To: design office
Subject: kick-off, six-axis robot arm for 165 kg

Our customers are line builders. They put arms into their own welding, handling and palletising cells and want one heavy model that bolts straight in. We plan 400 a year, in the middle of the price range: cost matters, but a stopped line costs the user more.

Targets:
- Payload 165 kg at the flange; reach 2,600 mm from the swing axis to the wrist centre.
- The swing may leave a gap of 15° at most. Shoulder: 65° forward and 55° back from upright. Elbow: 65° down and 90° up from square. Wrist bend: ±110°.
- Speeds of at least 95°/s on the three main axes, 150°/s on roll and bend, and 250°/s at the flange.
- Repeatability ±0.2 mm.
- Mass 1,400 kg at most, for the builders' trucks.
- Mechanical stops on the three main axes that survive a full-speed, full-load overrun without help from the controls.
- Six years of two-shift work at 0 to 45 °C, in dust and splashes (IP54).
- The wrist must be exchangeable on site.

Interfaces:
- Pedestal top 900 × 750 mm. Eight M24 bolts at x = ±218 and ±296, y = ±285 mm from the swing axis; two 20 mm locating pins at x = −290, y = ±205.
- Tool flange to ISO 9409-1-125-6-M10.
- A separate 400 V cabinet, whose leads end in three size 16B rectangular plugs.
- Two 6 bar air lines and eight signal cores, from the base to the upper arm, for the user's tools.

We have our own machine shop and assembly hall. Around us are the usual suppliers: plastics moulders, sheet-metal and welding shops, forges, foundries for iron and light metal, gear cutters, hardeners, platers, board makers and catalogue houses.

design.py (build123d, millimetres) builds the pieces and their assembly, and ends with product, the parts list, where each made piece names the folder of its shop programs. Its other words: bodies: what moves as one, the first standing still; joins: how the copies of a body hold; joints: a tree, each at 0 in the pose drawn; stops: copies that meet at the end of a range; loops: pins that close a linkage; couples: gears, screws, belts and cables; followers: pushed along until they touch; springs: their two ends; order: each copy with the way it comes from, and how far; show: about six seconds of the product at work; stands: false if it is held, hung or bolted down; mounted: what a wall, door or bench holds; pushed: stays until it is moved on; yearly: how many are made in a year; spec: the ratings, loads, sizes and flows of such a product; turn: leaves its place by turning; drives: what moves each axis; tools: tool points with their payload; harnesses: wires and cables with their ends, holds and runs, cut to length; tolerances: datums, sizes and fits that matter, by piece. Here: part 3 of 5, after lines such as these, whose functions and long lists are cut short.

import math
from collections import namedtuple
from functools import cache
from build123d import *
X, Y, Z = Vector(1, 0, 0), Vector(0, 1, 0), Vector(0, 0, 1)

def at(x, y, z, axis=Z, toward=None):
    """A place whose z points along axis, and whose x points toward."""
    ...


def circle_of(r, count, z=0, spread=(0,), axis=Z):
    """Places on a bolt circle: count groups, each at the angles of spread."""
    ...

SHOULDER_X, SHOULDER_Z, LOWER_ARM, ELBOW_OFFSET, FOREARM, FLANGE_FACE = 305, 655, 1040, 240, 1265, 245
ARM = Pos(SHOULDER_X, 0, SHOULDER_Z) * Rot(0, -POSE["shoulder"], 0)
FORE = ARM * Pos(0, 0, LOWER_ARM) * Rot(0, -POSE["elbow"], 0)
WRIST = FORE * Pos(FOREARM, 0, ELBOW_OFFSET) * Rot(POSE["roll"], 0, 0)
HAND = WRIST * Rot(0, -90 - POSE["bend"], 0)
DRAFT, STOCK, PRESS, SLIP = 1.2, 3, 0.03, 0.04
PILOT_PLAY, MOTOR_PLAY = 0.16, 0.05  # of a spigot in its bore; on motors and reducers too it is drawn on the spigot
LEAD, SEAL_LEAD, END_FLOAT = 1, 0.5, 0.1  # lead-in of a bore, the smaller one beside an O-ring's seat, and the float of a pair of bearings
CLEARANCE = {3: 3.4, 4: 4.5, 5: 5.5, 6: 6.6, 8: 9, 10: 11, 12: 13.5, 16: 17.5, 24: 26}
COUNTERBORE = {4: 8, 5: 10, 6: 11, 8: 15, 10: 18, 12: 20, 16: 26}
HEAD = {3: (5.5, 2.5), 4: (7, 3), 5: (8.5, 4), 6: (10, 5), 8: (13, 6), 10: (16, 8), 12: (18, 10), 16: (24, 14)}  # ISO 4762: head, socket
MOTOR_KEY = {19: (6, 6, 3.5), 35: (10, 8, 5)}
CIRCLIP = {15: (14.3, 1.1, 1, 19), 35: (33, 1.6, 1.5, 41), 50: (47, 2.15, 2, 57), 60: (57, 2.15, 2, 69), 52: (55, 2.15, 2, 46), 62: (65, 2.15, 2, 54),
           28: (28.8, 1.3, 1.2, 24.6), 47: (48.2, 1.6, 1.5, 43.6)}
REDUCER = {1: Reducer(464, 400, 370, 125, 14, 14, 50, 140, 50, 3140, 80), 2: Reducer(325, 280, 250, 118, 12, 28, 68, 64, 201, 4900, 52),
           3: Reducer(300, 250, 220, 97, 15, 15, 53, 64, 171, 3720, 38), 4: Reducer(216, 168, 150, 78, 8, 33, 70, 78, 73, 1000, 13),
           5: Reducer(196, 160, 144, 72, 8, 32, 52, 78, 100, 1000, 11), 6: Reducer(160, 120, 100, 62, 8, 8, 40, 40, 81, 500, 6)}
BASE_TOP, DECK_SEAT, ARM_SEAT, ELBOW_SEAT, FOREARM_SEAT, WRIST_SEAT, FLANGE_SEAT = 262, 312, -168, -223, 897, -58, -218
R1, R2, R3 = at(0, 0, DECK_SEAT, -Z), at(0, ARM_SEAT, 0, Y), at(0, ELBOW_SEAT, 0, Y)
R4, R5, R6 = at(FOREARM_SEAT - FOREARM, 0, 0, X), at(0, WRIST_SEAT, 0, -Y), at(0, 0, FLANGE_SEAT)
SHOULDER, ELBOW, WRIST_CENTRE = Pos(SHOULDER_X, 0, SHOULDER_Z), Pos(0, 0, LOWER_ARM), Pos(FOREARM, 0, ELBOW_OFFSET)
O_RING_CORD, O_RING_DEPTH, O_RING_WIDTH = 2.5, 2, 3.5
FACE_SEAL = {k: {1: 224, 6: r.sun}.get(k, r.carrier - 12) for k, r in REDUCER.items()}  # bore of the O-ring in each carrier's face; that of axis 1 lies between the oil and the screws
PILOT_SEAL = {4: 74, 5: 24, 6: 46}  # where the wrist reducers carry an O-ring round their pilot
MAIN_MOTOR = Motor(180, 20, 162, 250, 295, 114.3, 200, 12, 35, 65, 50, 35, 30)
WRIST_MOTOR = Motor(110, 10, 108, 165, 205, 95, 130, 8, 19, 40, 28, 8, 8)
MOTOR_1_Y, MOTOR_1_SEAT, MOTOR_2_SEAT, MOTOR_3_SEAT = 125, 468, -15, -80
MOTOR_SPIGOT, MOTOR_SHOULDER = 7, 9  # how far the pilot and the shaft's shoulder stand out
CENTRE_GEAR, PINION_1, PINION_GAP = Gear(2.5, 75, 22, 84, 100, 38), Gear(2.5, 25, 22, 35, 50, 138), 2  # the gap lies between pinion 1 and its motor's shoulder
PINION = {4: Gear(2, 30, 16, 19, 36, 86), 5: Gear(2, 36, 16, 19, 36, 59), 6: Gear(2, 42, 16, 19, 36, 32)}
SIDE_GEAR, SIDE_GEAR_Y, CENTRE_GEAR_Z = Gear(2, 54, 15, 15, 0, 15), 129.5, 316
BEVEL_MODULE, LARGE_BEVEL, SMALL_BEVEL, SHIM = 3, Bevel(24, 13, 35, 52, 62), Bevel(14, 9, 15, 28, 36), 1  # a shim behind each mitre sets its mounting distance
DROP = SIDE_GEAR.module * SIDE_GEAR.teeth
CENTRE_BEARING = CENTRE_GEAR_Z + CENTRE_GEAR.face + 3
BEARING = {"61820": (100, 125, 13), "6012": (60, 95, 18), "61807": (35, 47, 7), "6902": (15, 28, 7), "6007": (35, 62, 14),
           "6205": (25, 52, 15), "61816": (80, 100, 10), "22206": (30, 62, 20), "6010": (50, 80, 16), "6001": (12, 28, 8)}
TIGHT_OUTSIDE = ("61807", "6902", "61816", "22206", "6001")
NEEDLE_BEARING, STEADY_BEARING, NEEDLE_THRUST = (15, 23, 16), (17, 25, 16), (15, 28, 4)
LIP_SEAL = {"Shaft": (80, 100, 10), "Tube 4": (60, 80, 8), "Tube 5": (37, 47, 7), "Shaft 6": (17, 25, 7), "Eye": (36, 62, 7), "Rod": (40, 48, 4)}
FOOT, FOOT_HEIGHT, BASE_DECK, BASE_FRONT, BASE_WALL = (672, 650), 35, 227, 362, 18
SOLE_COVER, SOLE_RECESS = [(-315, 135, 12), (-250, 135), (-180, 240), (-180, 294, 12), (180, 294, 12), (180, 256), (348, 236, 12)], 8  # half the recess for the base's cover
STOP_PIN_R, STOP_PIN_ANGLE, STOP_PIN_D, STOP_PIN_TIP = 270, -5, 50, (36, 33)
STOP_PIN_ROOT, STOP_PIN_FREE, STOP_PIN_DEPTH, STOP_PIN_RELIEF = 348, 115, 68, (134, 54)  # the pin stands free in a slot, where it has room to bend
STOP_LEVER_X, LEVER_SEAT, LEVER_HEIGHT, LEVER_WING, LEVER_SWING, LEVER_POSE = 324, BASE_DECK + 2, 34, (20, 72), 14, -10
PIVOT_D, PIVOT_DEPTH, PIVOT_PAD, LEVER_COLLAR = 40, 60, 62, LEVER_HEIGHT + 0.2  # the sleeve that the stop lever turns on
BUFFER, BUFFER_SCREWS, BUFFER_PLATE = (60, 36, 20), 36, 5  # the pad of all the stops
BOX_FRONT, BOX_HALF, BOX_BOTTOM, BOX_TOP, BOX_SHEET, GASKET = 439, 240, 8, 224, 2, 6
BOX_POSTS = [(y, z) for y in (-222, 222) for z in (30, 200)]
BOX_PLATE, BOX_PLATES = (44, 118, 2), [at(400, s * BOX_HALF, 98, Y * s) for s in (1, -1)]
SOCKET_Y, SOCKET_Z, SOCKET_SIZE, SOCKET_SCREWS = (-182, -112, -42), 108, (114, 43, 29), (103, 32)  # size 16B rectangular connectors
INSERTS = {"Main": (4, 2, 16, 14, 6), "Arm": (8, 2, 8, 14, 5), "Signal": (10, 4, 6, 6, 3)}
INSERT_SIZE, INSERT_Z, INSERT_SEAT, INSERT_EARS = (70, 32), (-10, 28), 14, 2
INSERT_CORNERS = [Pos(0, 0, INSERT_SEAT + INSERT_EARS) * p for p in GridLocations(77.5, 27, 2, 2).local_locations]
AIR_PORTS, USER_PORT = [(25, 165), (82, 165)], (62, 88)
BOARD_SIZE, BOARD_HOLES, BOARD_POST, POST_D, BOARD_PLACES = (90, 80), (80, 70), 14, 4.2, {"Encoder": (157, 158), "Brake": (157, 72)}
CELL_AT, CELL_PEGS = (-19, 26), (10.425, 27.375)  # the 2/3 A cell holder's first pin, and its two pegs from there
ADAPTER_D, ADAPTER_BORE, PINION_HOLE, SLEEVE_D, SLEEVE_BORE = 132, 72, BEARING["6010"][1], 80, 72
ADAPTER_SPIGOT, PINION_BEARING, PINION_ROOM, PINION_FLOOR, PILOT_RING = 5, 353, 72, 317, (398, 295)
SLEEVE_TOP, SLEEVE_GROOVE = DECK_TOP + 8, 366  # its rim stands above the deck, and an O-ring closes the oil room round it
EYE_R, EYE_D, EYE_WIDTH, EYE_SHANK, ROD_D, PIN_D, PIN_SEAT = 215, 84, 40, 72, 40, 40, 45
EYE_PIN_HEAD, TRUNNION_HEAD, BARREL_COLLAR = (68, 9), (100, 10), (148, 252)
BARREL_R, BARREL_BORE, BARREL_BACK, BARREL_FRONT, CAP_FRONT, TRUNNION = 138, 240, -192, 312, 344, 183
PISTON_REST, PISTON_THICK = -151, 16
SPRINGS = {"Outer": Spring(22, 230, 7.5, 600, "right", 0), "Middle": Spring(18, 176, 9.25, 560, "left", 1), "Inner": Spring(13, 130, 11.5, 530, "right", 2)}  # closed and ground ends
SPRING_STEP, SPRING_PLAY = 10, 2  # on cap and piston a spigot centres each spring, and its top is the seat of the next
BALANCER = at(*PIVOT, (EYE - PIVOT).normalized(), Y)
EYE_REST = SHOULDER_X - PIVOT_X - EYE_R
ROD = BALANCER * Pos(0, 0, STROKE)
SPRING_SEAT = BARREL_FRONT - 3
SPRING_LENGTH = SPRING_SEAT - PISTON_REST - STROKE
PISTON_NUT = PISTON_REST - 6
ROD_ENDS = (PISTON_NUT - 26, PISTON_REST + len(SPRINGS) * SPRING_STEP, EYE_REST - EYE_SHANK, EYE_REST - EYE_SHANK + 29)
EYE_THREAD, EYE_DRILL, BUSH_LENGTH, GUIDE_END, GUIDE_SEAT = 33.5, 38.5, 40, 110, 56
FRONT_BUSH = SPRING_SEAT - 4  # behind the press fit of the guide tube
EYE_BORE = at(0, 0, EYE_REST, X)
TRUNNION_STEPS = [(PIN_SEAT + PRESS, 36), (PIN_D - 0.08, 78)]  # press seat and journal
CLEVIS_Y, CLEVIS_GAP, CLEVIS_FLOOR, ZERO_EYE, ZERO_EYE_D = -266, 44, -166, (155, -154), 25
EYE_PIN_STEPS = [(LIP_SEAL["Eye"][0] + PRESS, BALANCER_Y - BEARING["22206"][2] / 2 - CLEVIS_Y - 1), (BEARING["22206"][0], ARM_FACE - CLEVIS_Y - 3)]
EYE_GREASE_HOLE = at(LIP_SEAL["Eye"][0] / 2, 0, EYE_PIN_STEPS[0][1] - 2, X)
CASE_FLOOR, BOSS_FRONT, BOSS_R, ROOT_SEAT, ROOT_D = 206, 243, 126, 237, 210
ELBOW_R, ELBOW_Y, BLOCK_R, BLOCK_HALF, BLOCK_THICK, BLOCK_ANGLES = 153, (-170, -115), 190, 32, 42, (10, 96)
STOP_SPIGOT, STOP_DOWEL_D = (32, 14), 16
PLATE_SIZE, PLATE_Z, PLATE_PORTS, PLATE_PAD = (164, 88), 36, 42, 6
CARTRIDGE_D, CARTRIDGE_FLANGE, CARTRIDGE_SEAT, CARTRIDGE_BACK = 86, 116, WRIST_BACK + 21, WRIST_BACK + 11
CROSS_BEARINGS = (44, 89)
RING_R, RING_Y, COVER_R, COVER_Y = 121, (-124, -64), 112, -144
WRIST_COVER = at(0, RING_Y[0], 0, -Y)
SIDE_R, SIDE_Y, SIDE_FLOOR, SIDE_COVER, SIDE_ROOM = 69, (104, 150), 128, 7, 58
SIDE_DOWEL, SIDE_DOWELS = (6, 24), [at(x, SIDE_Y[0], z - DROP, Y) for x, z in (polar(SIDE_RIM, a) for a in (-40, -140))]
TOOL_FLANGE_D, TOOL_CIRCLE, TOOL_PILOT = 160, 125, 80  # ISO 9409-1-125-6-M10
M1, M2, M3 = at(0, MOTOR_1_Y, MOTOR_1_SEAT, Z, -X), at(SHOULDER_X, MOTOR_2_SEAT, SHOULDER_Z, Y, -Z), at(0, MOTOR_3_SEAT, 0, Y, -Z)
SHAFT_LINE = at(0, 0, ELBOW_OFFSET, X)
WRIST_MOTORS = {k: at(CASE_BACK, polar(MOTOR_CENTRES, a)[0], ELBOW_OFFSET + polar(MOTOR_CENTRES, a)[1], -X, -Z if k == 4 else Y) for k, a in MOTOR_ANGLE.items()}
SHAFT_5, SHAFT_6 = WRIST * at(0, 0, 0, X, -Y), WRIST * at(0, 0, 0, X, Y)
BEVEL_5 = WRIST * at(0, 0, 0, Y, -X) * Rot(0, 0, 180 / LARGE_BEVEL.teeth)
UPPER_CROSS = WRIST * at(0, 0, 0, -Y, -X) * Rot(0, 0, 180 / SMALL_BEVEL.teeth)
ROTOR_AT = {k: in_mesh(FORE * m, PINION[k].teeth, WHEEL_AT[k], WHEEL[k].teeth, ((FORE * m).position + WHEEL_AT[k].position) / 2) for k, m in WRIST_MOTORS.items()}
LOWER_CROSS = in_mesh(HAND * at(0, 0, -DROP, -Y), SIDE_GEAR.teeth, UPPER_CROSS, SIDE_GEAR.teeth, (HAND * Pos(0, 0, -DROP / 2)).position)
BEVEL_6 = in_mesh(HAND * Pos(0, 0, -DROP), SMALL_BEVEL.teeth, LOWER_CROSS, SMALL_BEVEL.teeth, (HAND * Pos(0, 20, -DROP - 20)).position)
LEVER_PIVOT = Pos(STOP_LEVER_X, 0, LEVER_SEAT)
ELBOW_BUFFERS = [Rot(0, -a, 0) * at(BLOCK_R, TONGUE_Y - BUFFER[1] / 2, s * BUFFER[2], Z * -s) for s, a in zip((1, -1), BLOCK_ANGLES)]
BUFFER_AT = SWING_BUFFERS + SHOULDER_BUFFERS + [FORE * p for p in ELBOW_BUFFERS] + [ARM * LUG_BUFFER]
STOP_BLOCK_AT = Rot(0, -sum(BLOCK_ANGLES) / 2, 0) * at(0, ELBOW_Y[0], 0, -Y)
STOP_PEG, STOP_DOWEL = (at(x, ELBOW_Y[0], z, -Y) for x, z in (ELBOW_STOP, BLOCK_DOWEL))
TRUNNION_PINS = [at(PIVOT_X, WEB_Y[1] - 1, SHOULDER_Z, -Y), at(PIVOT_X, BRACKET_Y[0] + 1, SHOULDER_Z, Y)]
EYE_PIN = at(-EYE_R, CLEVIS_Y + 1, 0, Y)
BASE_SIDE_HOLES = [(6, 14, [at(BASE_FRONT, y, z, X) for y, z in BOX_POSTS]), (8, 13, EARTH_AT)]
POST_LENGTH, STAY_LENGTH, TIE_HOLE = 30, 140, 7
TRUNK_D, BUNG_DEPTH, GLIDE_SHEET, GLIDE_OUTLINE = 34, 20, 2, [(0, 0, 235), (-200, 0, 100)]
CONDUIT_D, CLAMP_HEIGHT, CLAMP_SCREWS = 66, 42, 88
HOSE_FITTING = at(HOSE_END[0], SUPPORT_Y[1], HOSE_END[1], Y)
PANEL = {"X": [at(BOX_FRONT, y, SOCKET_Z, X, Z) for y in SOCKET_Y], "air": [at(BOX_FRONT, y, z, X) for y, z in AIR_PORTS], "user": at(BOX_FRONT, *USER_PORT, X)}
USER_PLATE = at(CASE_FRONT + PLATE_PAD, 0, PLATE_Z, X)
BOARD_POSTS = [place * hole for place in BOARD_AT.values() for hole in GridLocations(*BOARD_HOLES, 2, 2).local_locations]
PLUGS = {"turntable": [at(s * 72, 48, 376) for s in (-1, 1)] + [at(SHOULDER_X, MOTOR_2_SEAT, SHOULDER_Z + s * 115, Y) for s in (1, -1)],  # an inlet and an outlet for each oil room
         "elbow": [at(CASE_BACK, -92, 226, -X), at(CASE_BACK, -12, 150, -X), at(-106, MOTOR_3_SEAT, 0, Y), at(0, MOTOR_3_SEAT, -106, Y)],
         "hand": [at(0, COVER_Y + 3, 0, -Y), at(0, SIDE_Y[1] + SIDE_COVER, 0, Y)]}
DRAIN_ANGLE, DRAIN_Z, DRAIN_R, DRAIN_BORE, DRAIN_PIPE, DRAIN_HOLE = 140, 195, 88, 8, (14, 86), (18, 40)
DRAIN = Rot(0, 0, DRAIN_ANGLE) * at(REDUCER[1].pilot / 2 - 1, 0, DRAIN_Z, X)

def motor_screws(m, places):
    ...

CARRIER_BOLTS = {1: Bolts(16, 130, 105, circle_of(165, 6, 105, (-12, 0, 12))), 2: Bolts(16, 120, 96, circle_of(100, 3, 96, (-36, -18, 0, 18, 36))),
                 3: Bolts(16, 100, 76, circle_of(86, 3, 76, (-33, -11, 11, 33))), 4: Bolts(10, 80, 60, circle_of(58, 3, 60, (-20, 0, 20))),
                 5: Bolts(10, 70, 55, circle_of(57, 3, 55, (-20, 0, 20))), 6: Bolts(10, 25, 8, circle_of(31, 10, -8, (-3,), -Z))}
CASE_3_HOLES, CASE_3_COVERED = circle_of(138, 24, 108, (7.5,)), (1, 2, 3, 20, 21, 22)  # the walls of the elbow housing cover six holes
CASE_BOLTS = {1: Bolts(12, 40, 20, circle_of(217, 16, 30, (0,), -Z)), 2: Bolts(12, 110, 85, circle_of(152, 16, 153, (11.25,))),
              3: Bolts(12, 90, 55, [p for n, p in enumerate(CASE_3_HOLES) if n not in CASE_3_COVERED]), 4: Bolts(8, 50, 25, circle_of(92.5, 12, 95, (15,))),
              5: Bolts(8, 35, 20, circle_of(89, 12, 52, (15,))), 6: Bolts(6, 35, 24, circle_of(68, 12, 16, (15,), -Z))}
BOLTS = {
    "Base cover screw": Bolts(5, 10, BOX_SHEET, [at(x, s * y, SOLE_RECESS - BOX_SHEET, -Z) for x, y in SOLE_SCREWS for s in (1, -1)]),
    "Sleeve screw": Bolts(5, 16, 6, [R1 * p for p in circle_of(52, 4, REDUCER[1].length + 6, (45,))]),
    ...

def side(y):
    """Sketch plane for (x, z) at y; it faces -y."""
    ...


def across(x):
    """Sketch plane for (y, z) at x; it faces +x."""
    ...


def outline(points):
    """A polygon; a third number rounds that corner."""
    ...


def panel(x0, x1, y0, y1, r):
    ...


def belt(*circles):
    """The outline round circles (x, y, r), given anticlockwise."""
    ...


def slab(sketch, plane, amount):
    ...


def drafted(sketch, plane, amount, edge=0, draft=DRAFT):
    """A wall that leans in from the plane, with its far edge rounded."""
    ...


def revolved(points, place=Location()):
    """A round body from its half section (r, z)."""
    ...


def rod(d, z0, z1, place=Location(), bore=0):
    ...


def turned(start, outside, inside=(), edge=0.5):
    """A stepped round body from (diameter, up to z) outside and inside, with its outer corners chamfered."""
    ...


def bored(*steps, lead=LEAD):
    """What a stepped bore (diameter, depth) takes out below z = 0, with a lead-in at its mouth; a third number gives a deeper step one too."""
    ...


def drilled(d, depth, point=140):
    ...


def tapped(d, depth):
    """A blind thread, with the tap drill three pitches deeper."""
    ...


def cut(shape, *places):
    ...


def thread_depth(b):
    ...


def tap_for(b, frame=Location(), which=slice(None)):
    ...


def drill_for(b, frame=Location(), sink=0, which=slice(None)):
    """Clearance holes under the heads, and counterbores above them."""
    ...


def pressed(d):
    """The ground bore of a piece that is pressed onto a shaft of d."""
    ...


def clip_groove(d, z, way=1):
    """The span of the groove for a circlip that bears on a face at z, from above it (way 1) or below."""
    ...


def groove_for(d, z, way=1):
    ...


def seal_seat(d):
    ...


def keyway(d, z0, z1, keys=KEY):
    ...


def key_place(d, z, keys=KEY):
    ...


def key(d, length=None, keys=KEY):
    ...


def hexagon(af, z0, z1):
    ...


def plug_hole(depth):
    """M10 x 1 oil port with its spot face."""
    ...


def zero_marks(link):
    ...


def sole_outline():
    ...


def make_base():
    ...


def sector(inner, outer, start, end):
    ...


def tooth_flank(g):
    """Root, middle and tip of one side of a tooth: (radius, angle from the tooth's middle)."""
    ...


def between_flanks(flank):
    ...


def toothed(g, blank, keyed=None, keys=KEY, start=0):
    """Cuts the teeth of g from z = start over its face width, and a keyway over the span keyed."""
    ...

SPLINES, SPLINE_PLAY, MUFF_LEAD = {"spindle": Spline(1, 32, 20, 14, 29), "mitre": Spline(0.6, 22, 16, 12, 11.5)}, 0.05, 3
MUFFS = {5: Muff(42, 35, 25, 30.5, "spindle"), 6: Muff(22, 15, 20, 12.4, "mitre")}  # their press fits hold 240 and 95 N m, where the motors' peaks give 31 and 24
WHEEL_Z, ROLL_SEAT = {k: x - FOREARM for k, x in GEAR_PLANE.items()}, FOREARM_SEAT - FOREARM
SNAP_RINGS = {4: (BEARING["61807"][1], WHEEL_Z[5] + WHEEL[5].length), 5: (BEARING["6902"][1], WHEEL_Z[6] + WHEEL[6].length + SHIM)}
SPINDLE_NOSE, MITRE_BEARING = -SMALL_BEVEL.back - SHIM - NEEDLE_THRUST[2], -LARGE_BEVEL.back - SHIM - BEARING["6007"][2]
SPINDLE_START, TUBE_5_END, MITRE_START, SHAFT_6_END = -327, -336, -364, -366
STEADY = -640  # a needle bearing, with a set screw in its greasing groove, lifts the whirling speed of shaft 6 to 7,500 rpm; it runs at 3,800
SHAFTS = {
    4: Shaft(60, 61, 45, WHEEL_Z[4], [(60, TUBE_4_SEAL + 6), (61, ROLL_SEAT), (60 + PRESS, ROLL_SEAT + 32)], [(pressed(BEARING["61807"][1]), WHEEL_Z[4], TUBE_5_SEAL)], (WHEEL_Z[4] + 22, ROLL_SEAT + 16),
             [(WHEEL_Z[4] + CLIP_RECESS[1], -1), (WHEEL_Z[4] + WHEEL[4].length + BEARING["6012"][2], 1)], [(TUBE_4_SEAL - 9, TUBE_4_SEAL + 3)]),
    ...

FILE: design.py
NEEDLE_SCREW = at(-STEADY_BEARING[1] / 2 - 5, 0, STEADY, -X)
STEADY_SEAT = (STEADY_BEARING[1], TUBE_5_END - STEADY + STEADY_BEARING[2] / 2 + 1, [Pos(0, 0, TUBE_5_END)])
SHAFT_6_THREAD = (6, 14, [at(0, 0, WHEEL_Z[6], -Z)])  # the washer seats on the shaft's end, and the shim behind wheel 6 takes up the play
SIDE_GEAR_END = SIDE_GEAR_Y + SIDE_GEAR.face
CROSS_SHAFT, CROSS_KEYS = (16, SIDE_GEAR_END + 3), (-27, -SIDE_GEAR_Y - 7.5)


def shaft_body(shaft, stock=lambda d: 0):
    """A shaft's outside, with some stock on each diameter. Its ends are chamfered, and a step that a lip or a bearing climbs has a ramp."""
    points, steps = [], shaft.outside
    for k, (d, end) in enumerate(steps):
        r, over, (before, begin) = d / 2, stock(d), steps[k - 1] if k else (0, shaft.start)
        rise, run = (0.3, 1) if k else (0.5, 0.5)
        points += [(r - rise, begin), (r + over, begin + run * (1 + over / rise))] if d - before > 1 else [(r + over, begin)]
        points += [(r + over, end - 0.5 - over), (r - 0.5, end)] if k == len(steps) - 1 else [(r + over, end)]
    points = [(round(r, 3), z) for r, z in [(shaft.bore / 2, shaft.start), *points, (shaft.bore / 2, steps[-1][1])]]
    return revolved(list(dict.fromkeys(points)))


def shaft_seats(shaft, stock=0):
    """The seats in a tube; those at its ends have a lead-in."""
    seats = []
    for d, a, b in shaft.inside:
        near, far = ((SEAL_LEAD + stock) * (z in (shaft.start, shaft.outside[-1][1])) for z in (a, b))
        r = d / 2 - stock
        seats.append(revolved(list(dict.fromkeys([(0, a), (r + near, a), (r, a + near), (r, b - far), (r + far, b), (0, b)]))))
    return seats


def drive_shaft(k):
    shaft = SHAFTS[k]
    with BuildPart() as part:
        add(toothed(SPLINES[k], shaft_body(shaft), start=shaft.start) if k in SPLINES else shaft_body(shaft))
        for seat in shaft_seats(shaft):
            cut(seat)
        for clip in shaft.clips:
            groove_for(shaft.d, *clip)
        if k in SNAP_RINGS:
            bore, face = SNAP_RINGS[k]
            cut(rod(CIRCLIP[bore][0], *clip_groove(bore, face, -1)))
        cut(key(shaft.d), *[key_place(shaft.d, z) for z in shaft.keys])
        if k == 5:
            cut(drilled(*STEADY_SEAT[:2], 118), *STEADY_SEAT[2])
            cut(rod(4, -8, 2), NEEDLE_SCREW)
        if k == 6:
            cut(tapped(*SHAFT_6_THREAD[:2]), *SHAFT_6_THREAD[2])
    return part.part


def muff_stations(k):
    """Where a muff begins on its shaft's shoulder, where its seat ends, and its mouth."""
    m = MUFFS[k]
    start = SHAFTS[m.spline].start
    return SHAFTS[k].outside[-1][1] - m.grip, start, start + SPLINES[m.spline].face + 2


def muff_blank(k):
    """The funnel at its mouth catches the wrist's spline, and lifts the shaft from where it has sagged."""
    m, (back, floor, mouth) = MUFFS[k], muff_stations(k)
    r, seat, minor = m.outside / 2, m.seat / 2, m.minor / 2
    return revolved([(seat, back + 0.5), (seat + 0.5, back), (r - 0.5, back), (r, back + 0.5), (r, mouth - 0.5), (r - 0.5, mouth), (minor + MUFF_LEAD, mouth), (minor, mouth - MUFF_LEAD), (minor, floor), (seat, floor)])


def muff_spline(k):
    s = SPLINES[MUFFS[k].spline]
    tooth = between_flanks([(r, a + math.degrees(SPLINE_PLAY / 2 / r)) for r, a in tooth_flank(s)])
    with BuildSketch() as sketch:
        Circle(MUFFS[k].minor / 2)
        with PolarLocations(0, s.teeth):
            add(tooth)
    return sketch.sketch


def muff(k):
    back, _, mouth = muff_stations(k)
    with BuildPart() as part:
        add(muff_blank(k))
        cut(slab(muff_spline(k), Plane.XY.offset(back), mouth - back))
    return part.part


def make_large_muff():
    return muff(5)


def make_small_muff():
    return muff(6)


def make_mitre_shaft():
    return drive_shaft("mitre")


def make_drive_tube_4():
    return drive_shaft(4)


def make_drive_tube_5():
    return drive_shaft(5)


def make_mitre_spindle():
    return drive_shaft("spindle")


def make_drive_shaft_6():
    return drive_shaft(6)


def make_cross_shaft():
    (bore, _, width), (near, far), d = BEARING["6205"], CROSS_BEARINGS, SMALL_BEVEL.bore
    with BuildPart() as part:
        add(turned(-CROSS_SHAFT[1], [(d, -SIDE_GEAR_Y), (bore, -far), (bore + 6, -near - width), (bore, -SMALL_BEVEL.back - SHIM), (d, -CROSS_SHAFT[0])]))
        cut(key(d), *[key_place(d, z) for z in CROSS_KEYS])
        groove_for(d, -SIDE_GEAR_END, -1)
    return part.part


def make_bevel_cartridge():
    (_, seat, width), end = BEARING["6007"], -LARGE_BEVEL.back - SHIM
    with BuildPart() as part:
        add(turned(CARTRIDGE_BACK, [(CARTRIDGE_FLANGE, CARTRIDGE_SEAT), (CARTRIDGE_D - SLIP, CARTRIDGE_SEAT + 18), (seat + 8, end)], [(seat, CARTRIDGE_BACK + width), (seat - 8, end - width), (seat, end)]))
        drill_for(BOLTS["Cartridge screw"], (WRIST * at(0, 0, 0, X)).inverse(), 8)
    return part.part


def make_cable_sleeve():
    length, top = REDUCER[1].length, DECK_SEAT - SLEEVE_TOP
    with BuildPart() as part:
        add(revolved([(SLEEVE_BORE / 2, top, 1), (SLEEVE_D / 2 - 1.05, top), (SLEEVE_D / 2 - 0.05, top + 3), (SLEEVE_D / 2 - 0.05, length), (60, length), (60, length + 6), (SLEEVE_BORE / 2, length + 6, 5)]))
        drill_for(BOLTS["Sleeve screw"], R1.inverse())
    return part.part


# ---------------------------------------------------------------- wrist covers and tool flange

def side_oval(r):
    return belt((0, -DROP, r), (0, 0, r))


def make_side_case():
    (near, far), (_, seat, _), cross = SIDE_Y, BEARING["61816"], BEARING["6205"]
    with BuildPart() as part:
        extrude(side(far) * belt((-SIDE_R + 8, -DROP - SIDE_R + 8, 8), (SIDE_R - 8, -DROP - SIDE_R + 8, 8), (0, 0, SIDE_R)), far - near, -Y)
        extrude(side(far) * side_oval(SIDE_ROOM), far - SIDE_FLOOR, -Y, mode=Mode.SUBTRACT)
        cut(bored((pressed(seat), 22), (seat - 6, 30)), at(0, near, 0, -Y))
        cut(rod(cross[1] - 6, -30, 0), at(0, near, -DROP, -Y))  # its rim keeps the cross shaft's bearing in the tilt housing
        cut(rod(SIDE_DOWEL[0], 0, far - near), *SIDE_DOWELS)
        drill_for(BOLTS["Side case screw"], HAND.inverse(), 9)
        tap_for(BOLTS["Side cover screw"], HAND.inverse())
    return part.part


def make_side_cover():
    with BuildPart() as part:
        extrude(side(SIDE_Y[1]) * side_oval(SIDE_R), SIDE_COVER, Y)
        drill_for(BOLTS["Side cover screw"], HAND.inverse(), 5)
        cut(rod(10, -SIDE_COVER, 0), PLUGS["hand"][1])
    return part.part


def make_wrist_cover():
    height = RING_Y[0] - COVER_Y
    with BuildPart() as part:
        add(revolved([(0, 9), (98, 9), (98, 0), (COVER_R + 2, 0), (COVER_R + 2, 12), (COVER_R - 10, 12), (COVER_R - 10, height, 3), (0, height)]))
        drill_for(BOLTS["Wrist cover screw"], (HAND * WRIST_COVER).inverse(), 14)
        cut(bored((18, 3), (10, 11), lead=0), Pos(0, 0, height))
    return part.part


def make_tool_flange():
    face, seat = -FLANGE_FACE, FLANGE_SEAT
    with BuildPart() as part:
        add(revolved([(0, seat - 8), (TOOL_PILOT / 2, seat - 8), (TOOL_PILOT / 2, face + 1), (TOOL_PILOT / 2 + 1, face), (TOOL_FLANGE_D / 2 - 1, face), (TOOL_FLANGE_D / 2, face + 1),
                      (TOOL_FLANGE_D / 2, seat + 5.5), (TOOL_FLANGE_D / 2 - 0.5, seat + 6), (REDUCER[6].carrier / 2 + 0.5, seat + 6), (REDUCER[6].carrier / 2, seat + 5.5), (REDUCER[6].carrier / 2, seat), (0, seat)]))
        drill_for(CARRIER_BOLTS[6], R6)
        cut(tapped(10, 18), *circle_of(TOOL_CIRCLE / 2, 6, face, (30,), -Z))
        cut(rod(10, -12, 0) + drilled(9.7, 16), at(TOOL_CIRCLE / 2, 0, face, -Z))
        zero_marks("flange")
    return part.part


# ---------------------------------------------------------------- balancer and stops

def spring_spigots(start):
    return [(s.outside - 2 * s.wire - SPRING_PLAY, start + (s.step + 1) * SPRING_STEP) for s in SPRINGS.values()]


def make_balancer_cap():
    face, r = BARREL_FRONT, (BARREL_BORE - 4.2) / 2
    with BuildPart() as part:
        add(revolved([(GUIDE_SEAT / 2, SPRING_SEAT), (r - 1, SPRING_SEAT), (r, SPRING_SEAT + 1), (r, face), (BARREL_R, face), (BARREL_R, CAP_FRONT - 6, 12), (52, CAP_FRONT - 6), (46, CAP_FRONT), (GUIDE_SEAT / 2 + 1, CAP_FRONT), (GUIDE_SEAT / 2, CAP_FRONT - 1)]))
        add(at(0, 0, SPRING_SEAT, -Z) * turned(0, spring_spigots(0), [(GUIDE_SEAT + 14, len(SPRINGS) * SPRING_STEP)], 0))
        chamfer([e for d, z in spring_spigots(0) for e in part.edges().filter_by(GeomType.CIRCLE) if abs(2 * e.radius - d) + abs(e.arc_center.Z - SPRING_SEAT + z) < 0.01], 1)
        drill_for(BOLTS["Balancer cap screw"], BALANCER.inverse(), 12)
    return part.part


def make_guide_tube():  # its two bushes keep rod and piston on the barrel's axis
    _, wiper, deep = LIP_SEAL["Rod"]
    return turned(GUIDE_END, [(GUIDE_SEAT + 6, SPRING_SEAT), (GUIDE_SEAT + 2 * PRESS, CAP_FRONT)],
                  [(ROD_D + 4, GUIDE_END + BUSH_LENGTH), (ROD_D + 2, FRONT_BUSH - BUSH_LENGTH), (ROD_D + 4, FRONT_BUSH), (ROD_D + 5, CAP_FRONT - deep), (wiper, CAP_FRONT)])


def make_balancer_lid():
    with BuildPart() as part:
        add(turned(BARREL_BACK - 10, [(150, BARREL_BACK), (90 - 0.2, BARREL_BACK + 3)], edge=1))
        drill_for(BOLTS["Balancer lid screw"], BALANCER.inverse(), 8)
    return part.part


def make_piston():
    return turned(PISTON_REST - PISTON_THICK, [(SPRINGS["Outer"].outside + 1, PISTON_REST), *spring_spigots(PISTON_REST)], [(60, PISTON_NUT), (24.5, ROD_ENDS[1])], 1)


def make_balancer_rod():
    a, b, c, d = ROD_ENDS
    return revolved([(0, a), (10, a), (12, a + 2), (12, b), (ROD_D / 2 - 1, b), (ROD_D / 2 - SLIP, b + 2), (ROD_D / 2 - SLIP, c - 2), (ROD_D / 2 - 1, c),
                     (9.8, c), (9.8, c + 6), (12, c + 6), (12, d - 2), (10, d), (0, d)])


def eye_outline():
    return belt((-20, EYE_REST - EYE_SHANK + 4, 4), (20, EYE_REST - EYE_SHANK + 4, 4), (0, EYE_REST, EYE_D / 2))


def make_rod_eye():
    _, seat, width = BEARING["22206"]
    with BuildPart() as part:
        extrude(across(-EYE_WIDTH / 2) * eye_outline(), EYE_WIDTH, X)
        cut(bored((pressed(seat), (EYE_WIDTH + width) / 2), (seat - 6, EYE_WIDTH)), EYE_BORE * Pos(0, 0, EYE_WIDTH / 2))
        cut(bored((pressed(seat), LIP_SEAL["Eye"][2])), EYE_BORE * at(0, 0, -EYE_WIDTH / 2, -Z))
        cut(rod(CIRCLIP[seat][0], *clip_groove(seat, width / 2)), EYE_BORE)
        cut(revolved([(0, 0), (12, 0), (12, -EYE_THREAD), (10.5, -EYE_THREAD), (10.5, -EYE_DRILL), (0, -EYE_DRILL)]), at(0, 0, EYE_REST - EYE_SHANK, -Z))
    return part.part


def eye_pin_blank():
    return turned(-EYE_PIN_HEAD[1], [(EYE_PIN_HEAD[0], 0), *EYE_PIN_STEPS])


def make_eye_pin():
    """Grease goes from the nipple, whose thread also takes a puller, to the room between the outer seal and the bearing."""
    thick = EYE_PIN_HEAD[1]
    with BuildPart() as part:
        add(eye_pin_blank())
        cut(rod(10, -10, 0) + drilled(9, 13) + drilled(4.5, thick + EYE_PIN_STEPS[0][1]), at(0, 0, -thick, -Z))
        cut(rod(2, -LIP_SEAL["Eye"][0] / 2, 1), EYE_GREASE_HOLE)
        drill_for(BOLTS["Eye pin screw"], (ARM * EYE_PIN).inverse(), thick)
    return part.part


def make_eye_spacer():
    return turned(0, [(LIP_SEAL["Eye"][0], (CLEVIS_GAP - BEARING["22206"][2]) / 2)], [(BEARING["22206"][0] + SLIP, (CLEVIS_GAP - BEARING["22206"][2]) / 2)])


def trunnion_blank():
    return turned(-TRUNNION_HEAD[1], [(TRUNNION_HEAD[0], 0), *TRUNNION_STEPS])


def make_trunnion_pin():
    with BuildPart() as part:
        add(trunnion_blank())
        cut(rod(26, -5, 0) + tapped(16, 29), at(0, 0, -TRUNNION_HEAD[1], -Z))  # the puller's thread
        drill_for(BOLTS["Trunnion screw"], TRUNNION_PINS[0].inverse(), TRUNNION_HEAD[1], slice(4))
    return part.part


def stop_pin_body(stock=0):
    r, tip, end = (STOP_PIN_D + PRESS) / 2, STOP_PIN_TIP[0] / 2, STOP_PIN_FREE
    neck = end - STOP_PIN_TIP[1]
    return revolved([(0, -STOP_PIN_DEPTH), (r - 1, -STOP_PIN_DEPTH), (r + stock, 1 + stock - STOP_PIN_DEPTH), (r + stock, neck + tip - r - stock), (tip, neck, 6), (tip, end - 1), (tip - 1, end), (0, end)])


def make_stop_pin():
    """The swing's crash element, of soft, tough steel. It bears the drive's peak torque (29 kN) unharmed, and bends at 110 kN.
    An overrun at full speed, load and reach (6.1 kJ) bends it 35 degrees, of 50 before it slips off the lever, and ends within 13 degrees of swing. It is then renewed."""
    return stop_pin_body()


def lever_outline():
    face, tip = LEVER_WING[0], LEVER_WING[1] + BUFFER[0] / 2
    half = [(-68, 11, 8), (-34, 15, 30), (-14, PIVOT_PAD / 2, 20), (face, PIVOT_PAD / 2, 9), (face, tip, 2), (face + 14, tip, 6), (face + 30, 24, 30)]
    return outline([(x, -y, r) for x, y, r in half] + half[::-1])


def make_stop_lever():
    """The stop pin pushes its tongue aside in the last degrees of the swing; just past them, a wing meets its buffer.
    While the pin bends, the wing bears 750 MPa, the sleeve 380 and its seat 330: all stay below their yield."""
    with BuildPart() as part:
        extrude(lever_outline(), LEVER_HEIGHT, Z)
        cut(bored((PIVOT_D, LEVER_HEIGHT)), Pos(0, 0, LEVER_HEIGHT))
    return part.part


def make_lever_sleeve():
    top = LEVER_COLLAR + 5
    return turned(-PIVOT_DEPTH, [(PIVOT_D - SLIP, LEVER_COLLAR), (PIVOT_D + 12, top)], [(CLEARANCE[12], BOLTS["Stop lever screw"].grip - PIVOT_DEPTH), (COUNTERBORE[12], top)])


def make_stop_block():
    """Carries the elbow's two buffers. The stop peg and a dowel take the blow in shear, not the screws."""
    frame, half = STOP_BLOCK_AT.inverse(), (BLOCK_ANGLES[1] - BLOCK_ANGLES[0]) / 2
    with BuildPart() as part:
        extrude(sector(BLOCK_R - BLOCK_HALF, BLOCK_R + BLOCK_HALF, -half, half), BLOCK_THICK, Z)
        cut(slab(panel(-50, 50, -50, 50, 1), Plane.XY, 2 * BUFFER[2]), *[frame * p for p in ELBOW_BUFFERS])
        for d, place in ((STOP_SPIGOT[0], STOP_PEG), (STOP_DOWEL_D, STOP_DOWEL)):
            cut(rod(d, 0, BLOCK_THICK), frame * place)
        drill_for(BOLTS["Stop block screw"], frame * FORE.inverse(), 14)
        tap_for(BOLTS["Buffer screw"], frame * FORE.inverse(), slice(8, 12))
    return part.part


def make_elbow_stop():
    (d, depth), seat = STOP_SPIGOT, BOLTS["Elbow stop screw"].grip - STOP_SPIGOT[1]
    return turned(0.5 - depth, [(d - SLIP, BLOCK_THICK), (46, 76)], [(CLEARANCE[12], seat), (COUNTERBORE[12], 76)], 1)


def post(length):  # a cable tie runs through its cross hole
    with BuildPart() as part:
        add(revolved([(0, -12), (3, -12), (4, -11), (4, -2.5), (3, -2.5), (3, 0), (6, 0), (6, length - 1), (5, length), (0, length)]))
        cut(rod(6, -6, 6), at(0, 0, length - TIE_HOLE, X))
    return part.part


def make_tie_post():
    return post(POST_LENGTH)


def make_cable_stay():
    return post(STAY_LENGTH)


# ---------------------------------------------------------------- sheet pieces and boards

BOX = at(BOX_FRONT, 0, 0, -X, Y)  # x across the base, y down, z into the box


def box_openings():
    with BuildSketch() as sketch:
        with Locations(*[(y, -SOCKET_Z) for y in SOCKET_Y]):
            RectangleRounded(34, 84, 3)
            with GridLocations(*SOCKET_SCREWS[::-1], 2, 2):
                Circle(CLEARANCE[4] / 2)
        for spots, d in ((BOX_POSTS, 7), (AIR_PORTS + [USER_PORT], 16.5), ([tuple(p.position)[1:] for p in BOARD_POSTS], POST_D)):
            with Locations(*[(y, -z) for y, z in spots]):
                Circle(d / 2)
    return sketch.sketch


BOX_DEPTH, BOX_CORNER = BOX_FRONT - BASE_FRONT - 2 / 3 * GASKET, 2 * BOX_SHEET  # the rim squeezes the gasket, of closed-cell EPDM, by a third, against the base's milled face
BOX_SEAM = BOX_SHEET + 0.1  # the walls meet edge to edge; seams and bend reliefs are welded tight and dressed, the beads undrawn


def make_connector_box():
    t, middle, half = BOX_SHEET, -(BOX_TOP + BOX_BOTTOM) / 2, (BOX_TOP - BOX_BOTTOM) / 2
    with BuildPart() as part:
        for turn, a, b in ((0, BOX_HALF, half), (90, half, BOX_HALF)):
            channel = outline([(-a, 0, 2 * t), (a, 0, 2 * t), (a, BOX_DEPTH), (a - t, BOX_DEPTH), (a - t, t, t), (t - a, t, t), (t - a, BOX_DEPTH), (-a, BOX_DEPTH)])
            extrude(Pos(0, middle) * Rot(90, 0, 0) * Rot(0, turn, 0) * channel, b - BOX_CORNER, both=True)
            for s in (1, -1):
                wall = outline([(s * a, BOX_CORNER + 1), (s * a, BOX_DEPTH), (s * (a - t), BOX_DEPTH), (s * (a - t), BOX_CORNER + 1)])
                extrude(Pos(0, middle) * Rot(90, 0, 0) * Rot(0, turn, 0) * wall, b - BOX_SEAM, both=True)
        extrude(box_openings(), t, Z, mode=Mode.SUBTRACT)
    return part.part


def make_box_gasket():
    with BuildPart() as part:
        with BuildSketch():
            add(panel(-BOX_HALF - 1, BOX_HALF + 1, BOX_BOTTOM - 1, BOX_TOP + 1, 3))
            add(panel(9 - BOX_HALF, BOX_HALF - 9, BOX_BOTTOM + 9, BOX_TOP - 10, 3), mode=Mode.SUBTRACT)
        extrude(amount=GASKET)
    return part.part


def make_base_cover():  # shuts the base from below, and carries the harness's coil
    with BuildPart() as part:
        with BuildSketch():
            add(sole_outline())
            offset(amount=-1, kind=Kind.INTERSECTION)
        extrude(amount=BOX_SHEET, dir=Z)
        drill_for(BOLTS["Base cover screw"], Pos(0, 0, BOX_SHEET - SOLE_RECESS))
    return part.part


def make_glide_sheet():  # the harness's coil slides on it
    return slab(belt(*GLIDE_OUTLINE), Plane.XY, GLIDE_SHEET)


def make_box_plate():
    with BuildPart() as part:
        with BuildSketch():
            RectangleRounded(*BOX_PLATE[:2], 3)
        extrude(amount=BOX_PLATE[2])
    return part.part


def make_user_plate():
    with BuildPart() as part:
        with BuildSketch():
            RectangleRounded(*PLATE_SIZE, 8)
            with GridLocations(PLATE_PORTS, 0, 3, 1):
                Circle(16.5 / 2, mode=Mode.SUBTRACT)
        extrude(amount=3)
        drill_for(BOLTS["User plate screw"], (FORE * USER_PLATE).inverse())
    return part.part


def bare_board():
    with BuildPart() as part:
        with BuildSketch():
            Rectangle(*BOARD_SIZE)
            with GridLocations(*BOARD_HOLES, 2, 2):
                Circle(1.6, mode=Mode.SUBTRACT)
        extrude(amount=1.6)
    return part.part


def make_encoder_board():
    with BuildPart() as part:
        add(bare_board())
        cut(rod(3.2, 0, 1.6), *[Pos(CELL_AT) * Pos(x, 0) for x in CELL_PEGS])
    return part.part


def make_brake_board():
    return bare_board()


# ---------------------------------------------------------------- bought units

def waist(r):
    """Depth of a reducer's bearing tracks, and where its two main bearings lie."""
    span = r.length - r.case_from
    return round(r.carrier / 60), [(round(r.case_from + a * span), round(r.case_from + a * span) + round(span / 6)) for a in (0.12, 0.7)]


def pilot_play(k):
    """Axis 5 has a support bearing in line with its reducer, and so closer pilots."""
    return SLIP if k == 5 else PILOT_PLAY

def reducer_case(k):
    r, b = REDUCER[k], CASE_BOLTS[k]
    w, tracks = waist(r)
    with BuildPart() as part:
        add(turned(r.case_from, [(r.pilot - pilot_play(k), r.length)], [(r.carrier + 0.1, r.length)]))
        add(rod(r.flange, r.flange_from, r.flange_to, bore=r.carrier + 0.1))
        add(rod(r.pilot - pilot_play(k), tracks[0][1], tracks[1][0], bore=r.carrier - 2 * w + 0.1))
        for track in tracks:
            cut(rod(r.carrier + 2 * w, *track))
        if k in (2, 3, 4):
            cut(rod(b.d, -b.grip - r.flange_to + r.flange_from, -b.grip), *(CASE_3_HOLES if k == 3 else b.places))
        else:
            drill_for(b, sink=20 * (k == 6))
        if k in PILOT_SEAL:
            cut(rod(r.pilot, -O_RING_WIDTH / 2, O_RING_WIDTH / 2, bore=r.pilot - 2 * O_RING_DEPTH), Pos(0, 0, PILOT_SEAL[k]))
        if k == 1:
            cut(slab(panel(-11, 30, -21, 21, 6), Plane.XY, 20), *b.places)
            cut(rod(PILOT_RING[0] + 8, 0, DECK_SEAT - PILOT_RING[1] + 3))
            cut(plug_hole(16), R1.inverse() * DRAIN)
    return part.part


def main_bearing(k):
    w, tracks = waist(REDUCER[k])
    return rod(REDUCER[k].carrier + 2 * w, 0, tracks[0][1] - tracks[0][0], bore=REDUCER[k].carrier - 2 * w + 0.06)


def sun_collar(r):
    return r.sun + 12, round(r.length * 0.35), round(r.length * 0.35) + 10


def reducer_carrier(k):
    r, b = REDUCER[k], CARRIER_BOLTS[k]
    (w, tracks), (collar, z0, z1) = waist(r), sun_collar(r)
    with BuildPart() as part:
        add(turned(0, [(r.carrier - pilot_play(k), tracks[0][0] - 0.05), (r.carrier - 2 * w, tracks[1][1] + 0.05), (r.carrier, r.length)],
                   [(r.sun + 0.1, z0 - 0.05), (collar + 0.4, z1 + 0.05)] + ([(r.sun + 0.1, 62), (SLEEVE_D, r.length)] if k == 1 else [(r.sun + 0.1, r.length)]), 0))
        chamfer(part.faces().sort_by(Axis.Z)[0].outer_wire().edges(), 0.5)
        if k == 6:
            cut(rod(b.d, -b.grip - thread_depth(b), -b.grip), *b.places)
        else:
            drill_for(b, sink=40)
        cut(rod(seal_seat(FACE_SEAL[k])[0], 0, O_RING_DEPTH, bore=FACE_SEAL[k]))
        if k == 1:
            cut(bored(seal_seat(SLEEVE_D), lead=0), Pos(0, 0, r.length))
            tap_for(BOLTS["Sleeve screw"], R1.inverse())
            level, half = DECK_SEAT - DRAIN_Z, DRAIN_BORE / 2
            cut(rod(DRAIN_BORE + 1, 0, level + half + 1), Pos(0, DRAIN_R))
            cut(rod(DRAIN_BORE - 1, DRAIN_R, r.carrier / 2), at(0, 0, level, Y))
            cut(rod(r.carrier, level - half, level + half, bore=r.carrier - 2 * DRAIN_BORE))
    return part.part


INPUT_KEY = {5: key_place(LARGE_BEVEL.bore, WRIST_SEAT + LARGE_BEVEL.back - 14), 6: key_place(SMALL_BEVEL.bore, -DROP - FLANGE_SEAT - SMALL_BEVEL.back + 10)}


def reducer_input(k):
    r, socket = REDUCER[k], {2: MOTOR_2_SEAT - ARM_SEAT, 3: MOTOR_3_SEAT - ELBOW_SEAT}
    with BuildPart() as part:
        add(rod(*sun_collar(r)))
        if k == 1:
            add(turned(DECK_SEAT - CENTRE_GEAR_Z - 3, [(CENTRE_GEAR.hub, DECK_SEAT - CENTRE_GEAR_Z), (r.sun, 60)]))
            cut(rod(CENTRE_GEAR.bore, -10, 70))
            cut(rod(6, -28, -15), *[R1.inverse() * p for p in BOLTS["Centre gear screw"].places])
        elif k in socket:
            add(rod(r.sun, 20, socket[k] - MOTOR_SHOULDER))
            cut(rod(MAIN_MOTOR.shaft, socket[k] - 68, socket[k]) + keyway(MAIN_MOTOR.shaft, socket[k] - 68, socket[k], MOTOR_KEY))
        elif k == 4:
            add(rod(r.sun, 2, r.length - 4))
            cut(rod(pressed(SHAFTS[4].d), 0, 32) + keyway(SHAFTS[4].d, 0, 32) + rod(44, 0, r.length))
        else:
            b, apex = (LARGE_BEVEL, WRIST_SEAT) if k == 5 else (SMALL_BEVEL, -DROP - FLANGE_SEAT)
            way = math.copysign(1, -apex)
            add(rod(r.sun, apex + way * (b.back + SHIM), r.length - 4 if k == 5 else 6))
            add(rod(b.bore, apex + way * (b.back + SHIM), apex + way * (b.back - (28 if k == 5 else 20))))
            cut(key(b.bore), INPUT_KEY[k])
    return part.part


def thrust_bearing(k):
    """Takes the thrust of a reducer's input against the cartridge (4) or the cover (5), which turn with its case."""
    r = REDUCER[k]
    return rod(r.sun, r.length - 3.95, r.length + 3, bore=64)


def motor_sockets(m):
    """Mouths of the power and the encoder socket; both face +x."""
    return (Vector(118, 0, 212), Vector(76, 0, 270)) if m is MAIN_MOTOR else (Vector(66, 0, 112), Vector(22, 0, m.length + 11))


def motor_inside(m):
    """Bore of the stator, and the spans of rotor, brake and encoder."""
    return round(m.body * 0.56), (m.plate + 12, round(m.stack * 0.72)), (round(m.stack * 0.76), m.stack - 12), (m.stack + 6, m.length - 12)


def motor_case(m):
    (bore, rotor, brake, encoder), (power, signal) = motor_inside(m), motor_sockets(m)
    base = round(m.body / 5.5)
    with BuildPart() as part:
        with BuildSketch():
            RectangleRounded(m.flange, m.flange, m.screw)
        extrude(amount=m.plate)
        with BuildSketch(Plane.XY.offset(m.plate)):
            RectangleRounded(m.body, m.body, 4)
            with PolarLocations(m.circle / 2 + m.screw * 1.5, 4, 45, rotate=False):
                RectangleRounded(m.screw * 4.2, m.screw * 4.2, m.screw, mode=Mode.SUBTRACT)
        extrude(amount=m.stack - m.plate)
        chamfer(part.faces().sort_by(Axis.Z)[-1].edges(), 2)
        add(turned(-MOTOR_SPIGOT, [(m.pilot - MOTOR_PLAY, 1)]))
        for z in (m.plate + 14, brake[0] - 14):  # the seams of the end shields
            cut(slab(panel(-m.body, m.body, -m.body, m.body, 1) - panel(1 - m.body / 2, m.body / 2 - 1, 1 - m.body / 2, m.body / 2 - 1, 3), Plane.XY.offset(z), 1.5))
        add(slab(panel(-base, base, power.Z - base - 4, power.Z + base + 4, 6), across(m.body / 2 - 2), m.screw + 1))
        if m is MAIN_MOTOR:
            add(drafted(panel(-54, 54, -54, 54, 8), Plane.XY.offset(m.stack), m.length - m.stack - 6, 4))
            add(rod(76, m.stack, m.length))
            add(slab(panel(-20, 20, -56, 56, 3), Plane.XY.offset(m.stack), m.length - m.stack - 3))
        else:
            add(revolved([(0, m.stack), (50, m.stack), (50, m.length, 6), (0, m.length)]))
            add([p * slab(panel(-2, 2, -9, 9, 1.5), Plane.XY, m.stack - m.plate - 4) for p in circle_of(m.body / 2 - 1, 4, m.plate)])
            add(revolved([(0, -14), (12, -14, 8), (12, signal.X), (0, signal.X)], at(0, 0, signal.Z, X)))
        add(rod(34, 40, power.X, at(0, 0, power.Z, X)))
        add(rod(20, 10, signal.X, at(0, 0, signal.Z, X)))
        cut(rod(CLEARANCE[m.screw], -m.plate, 0), *motor_screws(m, [Location()]))
        cut(rod(m.shaft + 0.1, -MOTOR_SPIGOT, encoder[1]))
        cut(rod(bore + 1, rotor[0] - 0.1, rotor[1] + 0.1) + rod(bore + 16, *brake) + rod(62, *encoder))
        cut(rod(m.shaft + 2 * motor_ball(m) + 0.1, -motor_ball(m) / 2 - 0.05, motor_ball(m) / 2 + 0.05), *motor_bearing_places(m, [Location()]))
    return part.part


def motor_ball(m):
    return round(m.shaft / 3)


def motor_bearing_places(m, motors):
    return [place * Pos(0, 0, z) for place in motors for z in (m.plate / 2 + 2, m.stack - 3)]


def motor_bearing(m):
    """The balls of one of a motor's two bearings, in their cage."""
    ball = motor_ball(m)
    with BuildPart() as part:
        add(rod(m.shaft + 1.4 * ball, -0.2 * ball, 0.2 * ball, bore=m.shaft + 0.6 * ball))
        with PolarLocations((m.shaft + ball) / 2 + 0.02, 8, 22.5):
            Sphere(ball / 2)
    return part.part


def motor_rotor(m):
    bore, rotor, _, encoder = motor_inside(m)
    with BuildPart() as part:
        add(turned(-m.shaft_length, [(m.shaft, -MOTOR_SHOULDER), (m.shaft + 6, -MOTOR_SPIGOT - 0.5), (m.shaft, rotor[0]), (bore, rotor[1]), (m.shaft, encoder[1] - 4)]))
        add(key_place(m.shaft, m.key_length / 2 + 3 - m.shaft_length, MOTOR_KEY) * key(m.shaft, m.key_length, MOTOR_KEY))
        if m is WRIST_MOTOR:
            cut(tapped(6, 16), at(0, 0, -m.shaft_length, -Z))
    return part.part


def motor_brake(m):
    return rod(motor_inside(m)[0] + 16, *motor_inside(m)[2], bore=m.shaft + 1)


def motor_encoder(m):
    return rod(62, *motor_inside(m)[3], bore=m.shaft + 1)


@cache
def screw(d, length):
    with BuildPart() as part:
        add(turned(-length, [(d, 0), (HEAD[d][0], d)], edge=d / 16))
        cut(hexagon(HEAD[d][1], 0.45 * d, d))
    return part.part


def screws(b, frame=Location()):
    return [frame * p * screw(b.d, b.length) for p in b.places]


@cache
def ring(name, which):
    bore, outside, width = BEARING[name]
    race, ridge = bore + 0.39 * (outside - bore), bore + 0.65 * (outside - bore)
    bore -= 0.01 * (name not in TIGHT_OUTSIDE)  # the grip of a k5 journal, drawn in the ring
    if which == "inner":
        return turned(0, [(race, 0.3 * width), (ridge, 0.7 * width), (race, width)], [(bore, width)], 0)
    return turned(0, [(outside, width)], [(race + 0.1, 0.3 * width - 0.03), (ridge + 0.06, 0.7 * width + 0.03), (race + 0.1, width)], 0)


def needle_bearing(bore, outside, width):
    return rod(outside, 0, width, bore=bore + SLIP)


@cache
def o_ring(d):
    with BuildPart() as part:
        Torus((d + O_RING_CORD) / 2, O_RING_CORD / 2)
    return Pos(0, 0, -O_RING_DEPTH / 2) * part.part


def lip_seal(name):
    """Its open side, at +z, faces the lubricant."""
    bore, outside, width = LIP_SEAL[name]
    section = [(0.2, 0), (1, 0), (1, 1), (0.75, 1), (0.75, 0.3), (0.3, 0.3), (0.3, 0.95), (0.23, 0.95), (0, 0.72), (0.2, 0.3)]
    return revolved([((bore + a * (outside - bore)) / 2, b * width) for a, b in section])


def circlip(d):
    groove, _, thick, edge = CIRCLIP[d]
    with BuildPart() as part:
        add(rod(max(groove, edge), 0, thick, bore=min(groove, edge)))
        cut(slab(panel(0, d, -d / 10, d / 10, 1), Plane.XY, thick))
    return part.part


def make_grease_nipple():
    with BuildPart() as part:
        add(revolved([(1, -5.5), (5, -5.5), (5, 3), (3, 3), (2.5, 4.5), (2.5, 6), (3.25, 7), (3.25, 8), (1.6, 10.5), (1, 10.5)]))
        add(hexagon(11, 0, 3))
    return part.part


def socket_plug(d, length, key_size):
    """A set screw, or a taper plug drawn at its middle diameter."""
    with BuildPart() as part:
        add(turned(-length, [(d, 0)]))
        cut(hexagon(key_size, -length / 2, 0))
    return part.part


def make_oil_plug():
    with BuildPart() as part:
        add(turned(-8, [(10, 0), (14, 3)], edge=0.3))
        cut(hexagon(5, -2, 3))
    return part.part


def make_drain_pipe():
    d, length = DRAIN_PIPE
    with BuildPart() as part:
        add(turned(-8, [(10, 0), (d, length)], edge=0.3))
        add(hexagon(17, length - 10, length))
        cut(rod(6, -8, length) + rod(10, length - 11, length))
    return part.part


def make_drain_bush():
    return turned(-16, [(DRAIN_HOLE[0] + 0.6, 0), (DRAIN_HOLE[0] + 6, 3)], [(DRAIN_PIPE[0], 3)], 0)


def make_buffer():
    length, width, height = BUFFER
    with BuildPart() as part:
        with BuildSketch():
            RectangleRounded(length, width, 3)
        extrude(amount=height)
        drill_for(BOLTS["Buffer screw"], BUFFER_AT[0].inverse(), height, slice(2))
    return part.part


def nut(d, af, height):
    return hexagon(af, 0, height) - rod(d, 0, height)


def make_box_post():
    length = BOX_FRONT - BOX_SHEET - BASE_FRONT
    return hexagon(10, 0, length) + rod(6, -10, 0) - rod(6, length - 14, length)


def make_board_post():
    return rod(POST_D, 0, BOARD_POST + BOX_SHEET, bore=3)


def make_panel_socket():
    length, width, height = SOCKET_SIZE
    with BuildPart() as part:
        with BuildSketch():
            RectangleRounded(length, width, 4)
            with GridLocations(*SOCKET_SCREWS, 2, 2):
                Circle(2, mode=Mode.SUBTRACT)
        extrude(amount=10)
        with BuildSketch():
            RectangleRounded(length - 19, width, 5)
        extrude(amount=height)
        with BuildSketch():
            RectangleRounded(INSERT_SIZE[0] + 1, INSERT_SIZE[1] + 1, 2)
        with BuildSketch(Plane.XY.offset(INSERT_SEAT)):
            RectangleRounded(length - 28, width - 8, 2)
        extrude(amount=height, mode=Mode.SUBTRACT)
        cut(rod(3, -INSERT_EARS - 8, 0), *INSERT_CORNERS)
    return part.part


def contacts(name):
    columns, rows, *pitches, _ = INSERTS[name]
    return GridLocations(*pitches, columns, rows).local_locations


def socket_insert(name):
    back, face = INSERT_Z
    with BuildPart() as part:
        with BuildSketch(Plane.XY.offset(back)):
            RectangleRounded(*INSERT_SIZE, 2)
        extrude(amount=face - back)
        with BuildSketch(Plane.XY.offset(INSERT_SEAT)):
            RectangleRounded(INSERT_SIZE[0] + 14, INSERT_SIZE[1] + 2, 2)
        extrude(amount=INSERT_EARS)
        cut(rod(CLEARANCE[3], -INSERT_EARS, 0), *INSERT_CORNERS)
        cut(rod(INSERTS[name][-1], face - 10, face), *contacts(name))
    return part.part


def make_coding_pin():
    with BuildPart() as part:
        add(turned(-6, [(3, 0), (5.5, 12)], edge=0.3))
        cut(hexagon(2.5, 9, 12))
    return part.part


def bulkhead(d, height):
    return turned(-16, [(16, 0), (d, height)], [(4, height)], 0.5) + (hexagon(d + 1, 0, 5) - rod(4, 0, 5))


def make_grommet():
    return turned(-26, [(29, -23), (25, 0), (32, 3)], [(20, 3)], 0)


def make_sleeve_bung():  # it is slit, to go round the harness, and the sleeve squeezes it shut
    return turned(-BUNG_DEPTH, [(SLEEVE_BORE + 1, 0), (SLEEVE_D, 4)], [(TRUNK_D, 4)], 0)


def conduit_clamp(thread):
    with BuildPart() as part:
        add(slab(belt((-37, 0, 0), (37, 0, 0), (0, CLAMP_HEIGHT, 39)), across(-14), 28))
        add(slab(panel(-14, 14, -52, 52, 6), Plane.XY, 14))
        cut(rod(CONDUIT_D, -14, 14), at(0, 0, CLAMP_HEIGHT, X))
        cut(rod(thread, 0, 14), Pos(0, CLAMP_SCREWS / 2), Pos(0, -CLAMP_SCREWS / 2))
    return part.part


def make_hose_fitting():
    with BuildPart() as part:
        add(slab(panel(-43, 43, -43, 43, 8), Plane.XY, 6))
        add(turned(-20, [(CONDUIT_D + 5.6, 0), (CONDUIT_D + 12, 16)]))
        cut(rod(CONDUIT_D, -20, 16))
        drill_for(BOLTS["Hose fitting screw"], (FORE * HOSE_FITTING).inverse())
    return part.part


def spring_length(name):
    return SPRING_LENGTH - 2 * SPRINGS[name].step * SPRING_STEP


def spring(name):
    s = SPRINGS[name]
    return rod(s.outside, 0, spring_length(name), bore=s.outside - 2 * s.wire)


def make_outer_spring():
    return spring("Outer")


def make_middle_spring():
    return spring("Middle")


def make_inner_spring():
    return spring("Inner")


# ---------------------------------------------------------------- assembly

CASE_AT = {1: R1, 2: SHOULDER * R2, 3: FORE * R3, 4: WRIST * R4, 5: HAND * R5, 6: HAND * R6}
CARRIER_AT = {1: R1, 2: ARM * R2, 3: ARM * ELBOW * R3, 4: FORE * WRIST_CENTRE * R4, 5: WRIST * R5, 6: HAND * R6}
INPUT_AT = {1: R1, 2: at(SHOULDER_X, ARM_SEAT, SHOULDER_Z, Y, -Z), 3: FORE * at(0, ELBOW_SEAT, 0, Y, -Z), 4: WRIST * R4,
            5: BEVEL_5 * at(0, 0, WRIST_SEAT, -Z), 6: BEVEL_6 * Pos(0, 0, DROP + FLANGE_SEAT)}
MAIN_AT, WRIST_AT = [M1, M2, FORE * M3], [FORE * m for m in WRIST_MOTORS.values()]
CROSS_AT = [UPPER_CROSS, LOWER_CROSS]
LARGE_BEVELS, SMALL_BEVELS = [SHAFT_5, BEVEL_5], [SHAFT_6, *CROSS_AT, BEVEL_6]
BEARING_AT = {
    "61820": [Pos(0, 0, CENTRE_BEARING)],
    "22206": [ROD * EYE_BORE * Pos(0, 0, -BEARING["22206"][2] / 2)],
    "6012": [FORE * SHAFT_LINE * Pos(0, 0, CASE_FLOOR)],
    "61807": [SHAFT_6 * Pos(0, 0, SNAP_RINGS[4][1])],
    "6902": [SHAFT_5 * Pos(0, 0, SNAP_RINGS[5][1])],
    "6010": [Pos(0, MOTOR_1_Y, PINION_BEARING)],
    "6001": [ROTOR_AT[4] * Pos(0, 0, -MOTOR_SHOULDER - PINION[4].length)],
    "6007": [SHAFT_5 * Pos(0, 0, z) for z in (CARTRIDGE_BACK, MITRE_BEARING)],
    "6205": [p * at(0, 0, -y, -Z) for p in CROSS_AT for y in CROSS_BEARINGS],
    "61816": [HAND * at(0, SIDE_Y[0] + LEAD + LIP_SEAL["Shaft"][2] + 1, 0, Y)],
}
CLIPS_AT = {k: [(SHAFT_5 if k in (5, "spindle") else SHAFT_6) * at(0, 0, z, Z * way, -X) for z, way in shaft.clips] for k, shaft in SHAFTS.items()}
BUSHES = [BALANCER * p for p in (at(TRUNNION, 0, 0, -X), at(-TRUNNION, 0, 0, X), at(0, 0, FRONT_BUSH, -Z), at(0, 0, GUIDE_END))]
SPRING_AT = {name: ROD * Pos(0, 0, PISTON_REST + s.step * SPRING_STEP) for name, s in SPRINGS.items()}
USER_PORTS = [FORE * USER_PLATE * Pos(k * PLATE_PORTS, 0, 3) for k in (-1, 0, 1)]


def main_bearings(k):
    return [CASE_AT[k] * Pos(0, 0, z) * main_bearing(k) for z, _ in waist(REDUCER[k])[1]]


def face_seal(k):
    return CARRIER_AT[k] * Rot(180, 0, 0) * o_ring(FACE_SEAL[k])


def pilot_seal(k):
    return CASE_AT[k] * Pos(0, 0, PILOT_SEAL[k] + O_RING_DEPTH / 2) * o_ring(REDUCER[k].pilot - 2 * O_RING_DEPTH)


def rings(name, which):
    return [place * ring(name, which) for place in BEARING_AT[name]]


def placed(places, piece):
    return [place * piece for place in places]


def pinion_at(rotor, g):
    return rotor * Pos(0, 0, -MOTOR_SHOULDER - g.length)


if __name__ == "__main__":
    assembly = Compound(children=[
        Location() * make_base(),  # Base-1
        Pos(0, 0, SOLE_RECESS - BOX_SHEET) * make_base_cover(),  # Base cover-1
        Pos(0, 0, SOLE_RECESS) * make_glide_sheet(),  # Glide sheet-1
        LEVER_PIVOT * Rot(0, 0, LEVER_POSE) * make_stop_lever(),  # Stop lever-1
        LEVER_PIVOT * make_lever_sleeve(),  # Lever sleeve-1
        *placed(BUFFER_AT, make_buffer()),  # Buffer
        BOX * make_connector_box(),  # Connector box-1
        *placed(BOX_PLATES, make_box_plate()),  # Box plate
        at(BASE_FRONT, 0, 0, X) * make_box_gasket(),  # Box gasket-1
        *placed(BASE_SIDE_HOLES[0][2], make_box_post()),  # Box post
        *placed(PANEL["X"], make_panel_socket()),  # Panel socket
        PANEL["X"][0] * socket_insert("Main"),  # Main insert-1
        PANEL["X"][1] * socket_insert("Arm"),  # Arm insert-1
        PANEL["X"][2] * socket_insert("Signal"),  # Signal insert-1
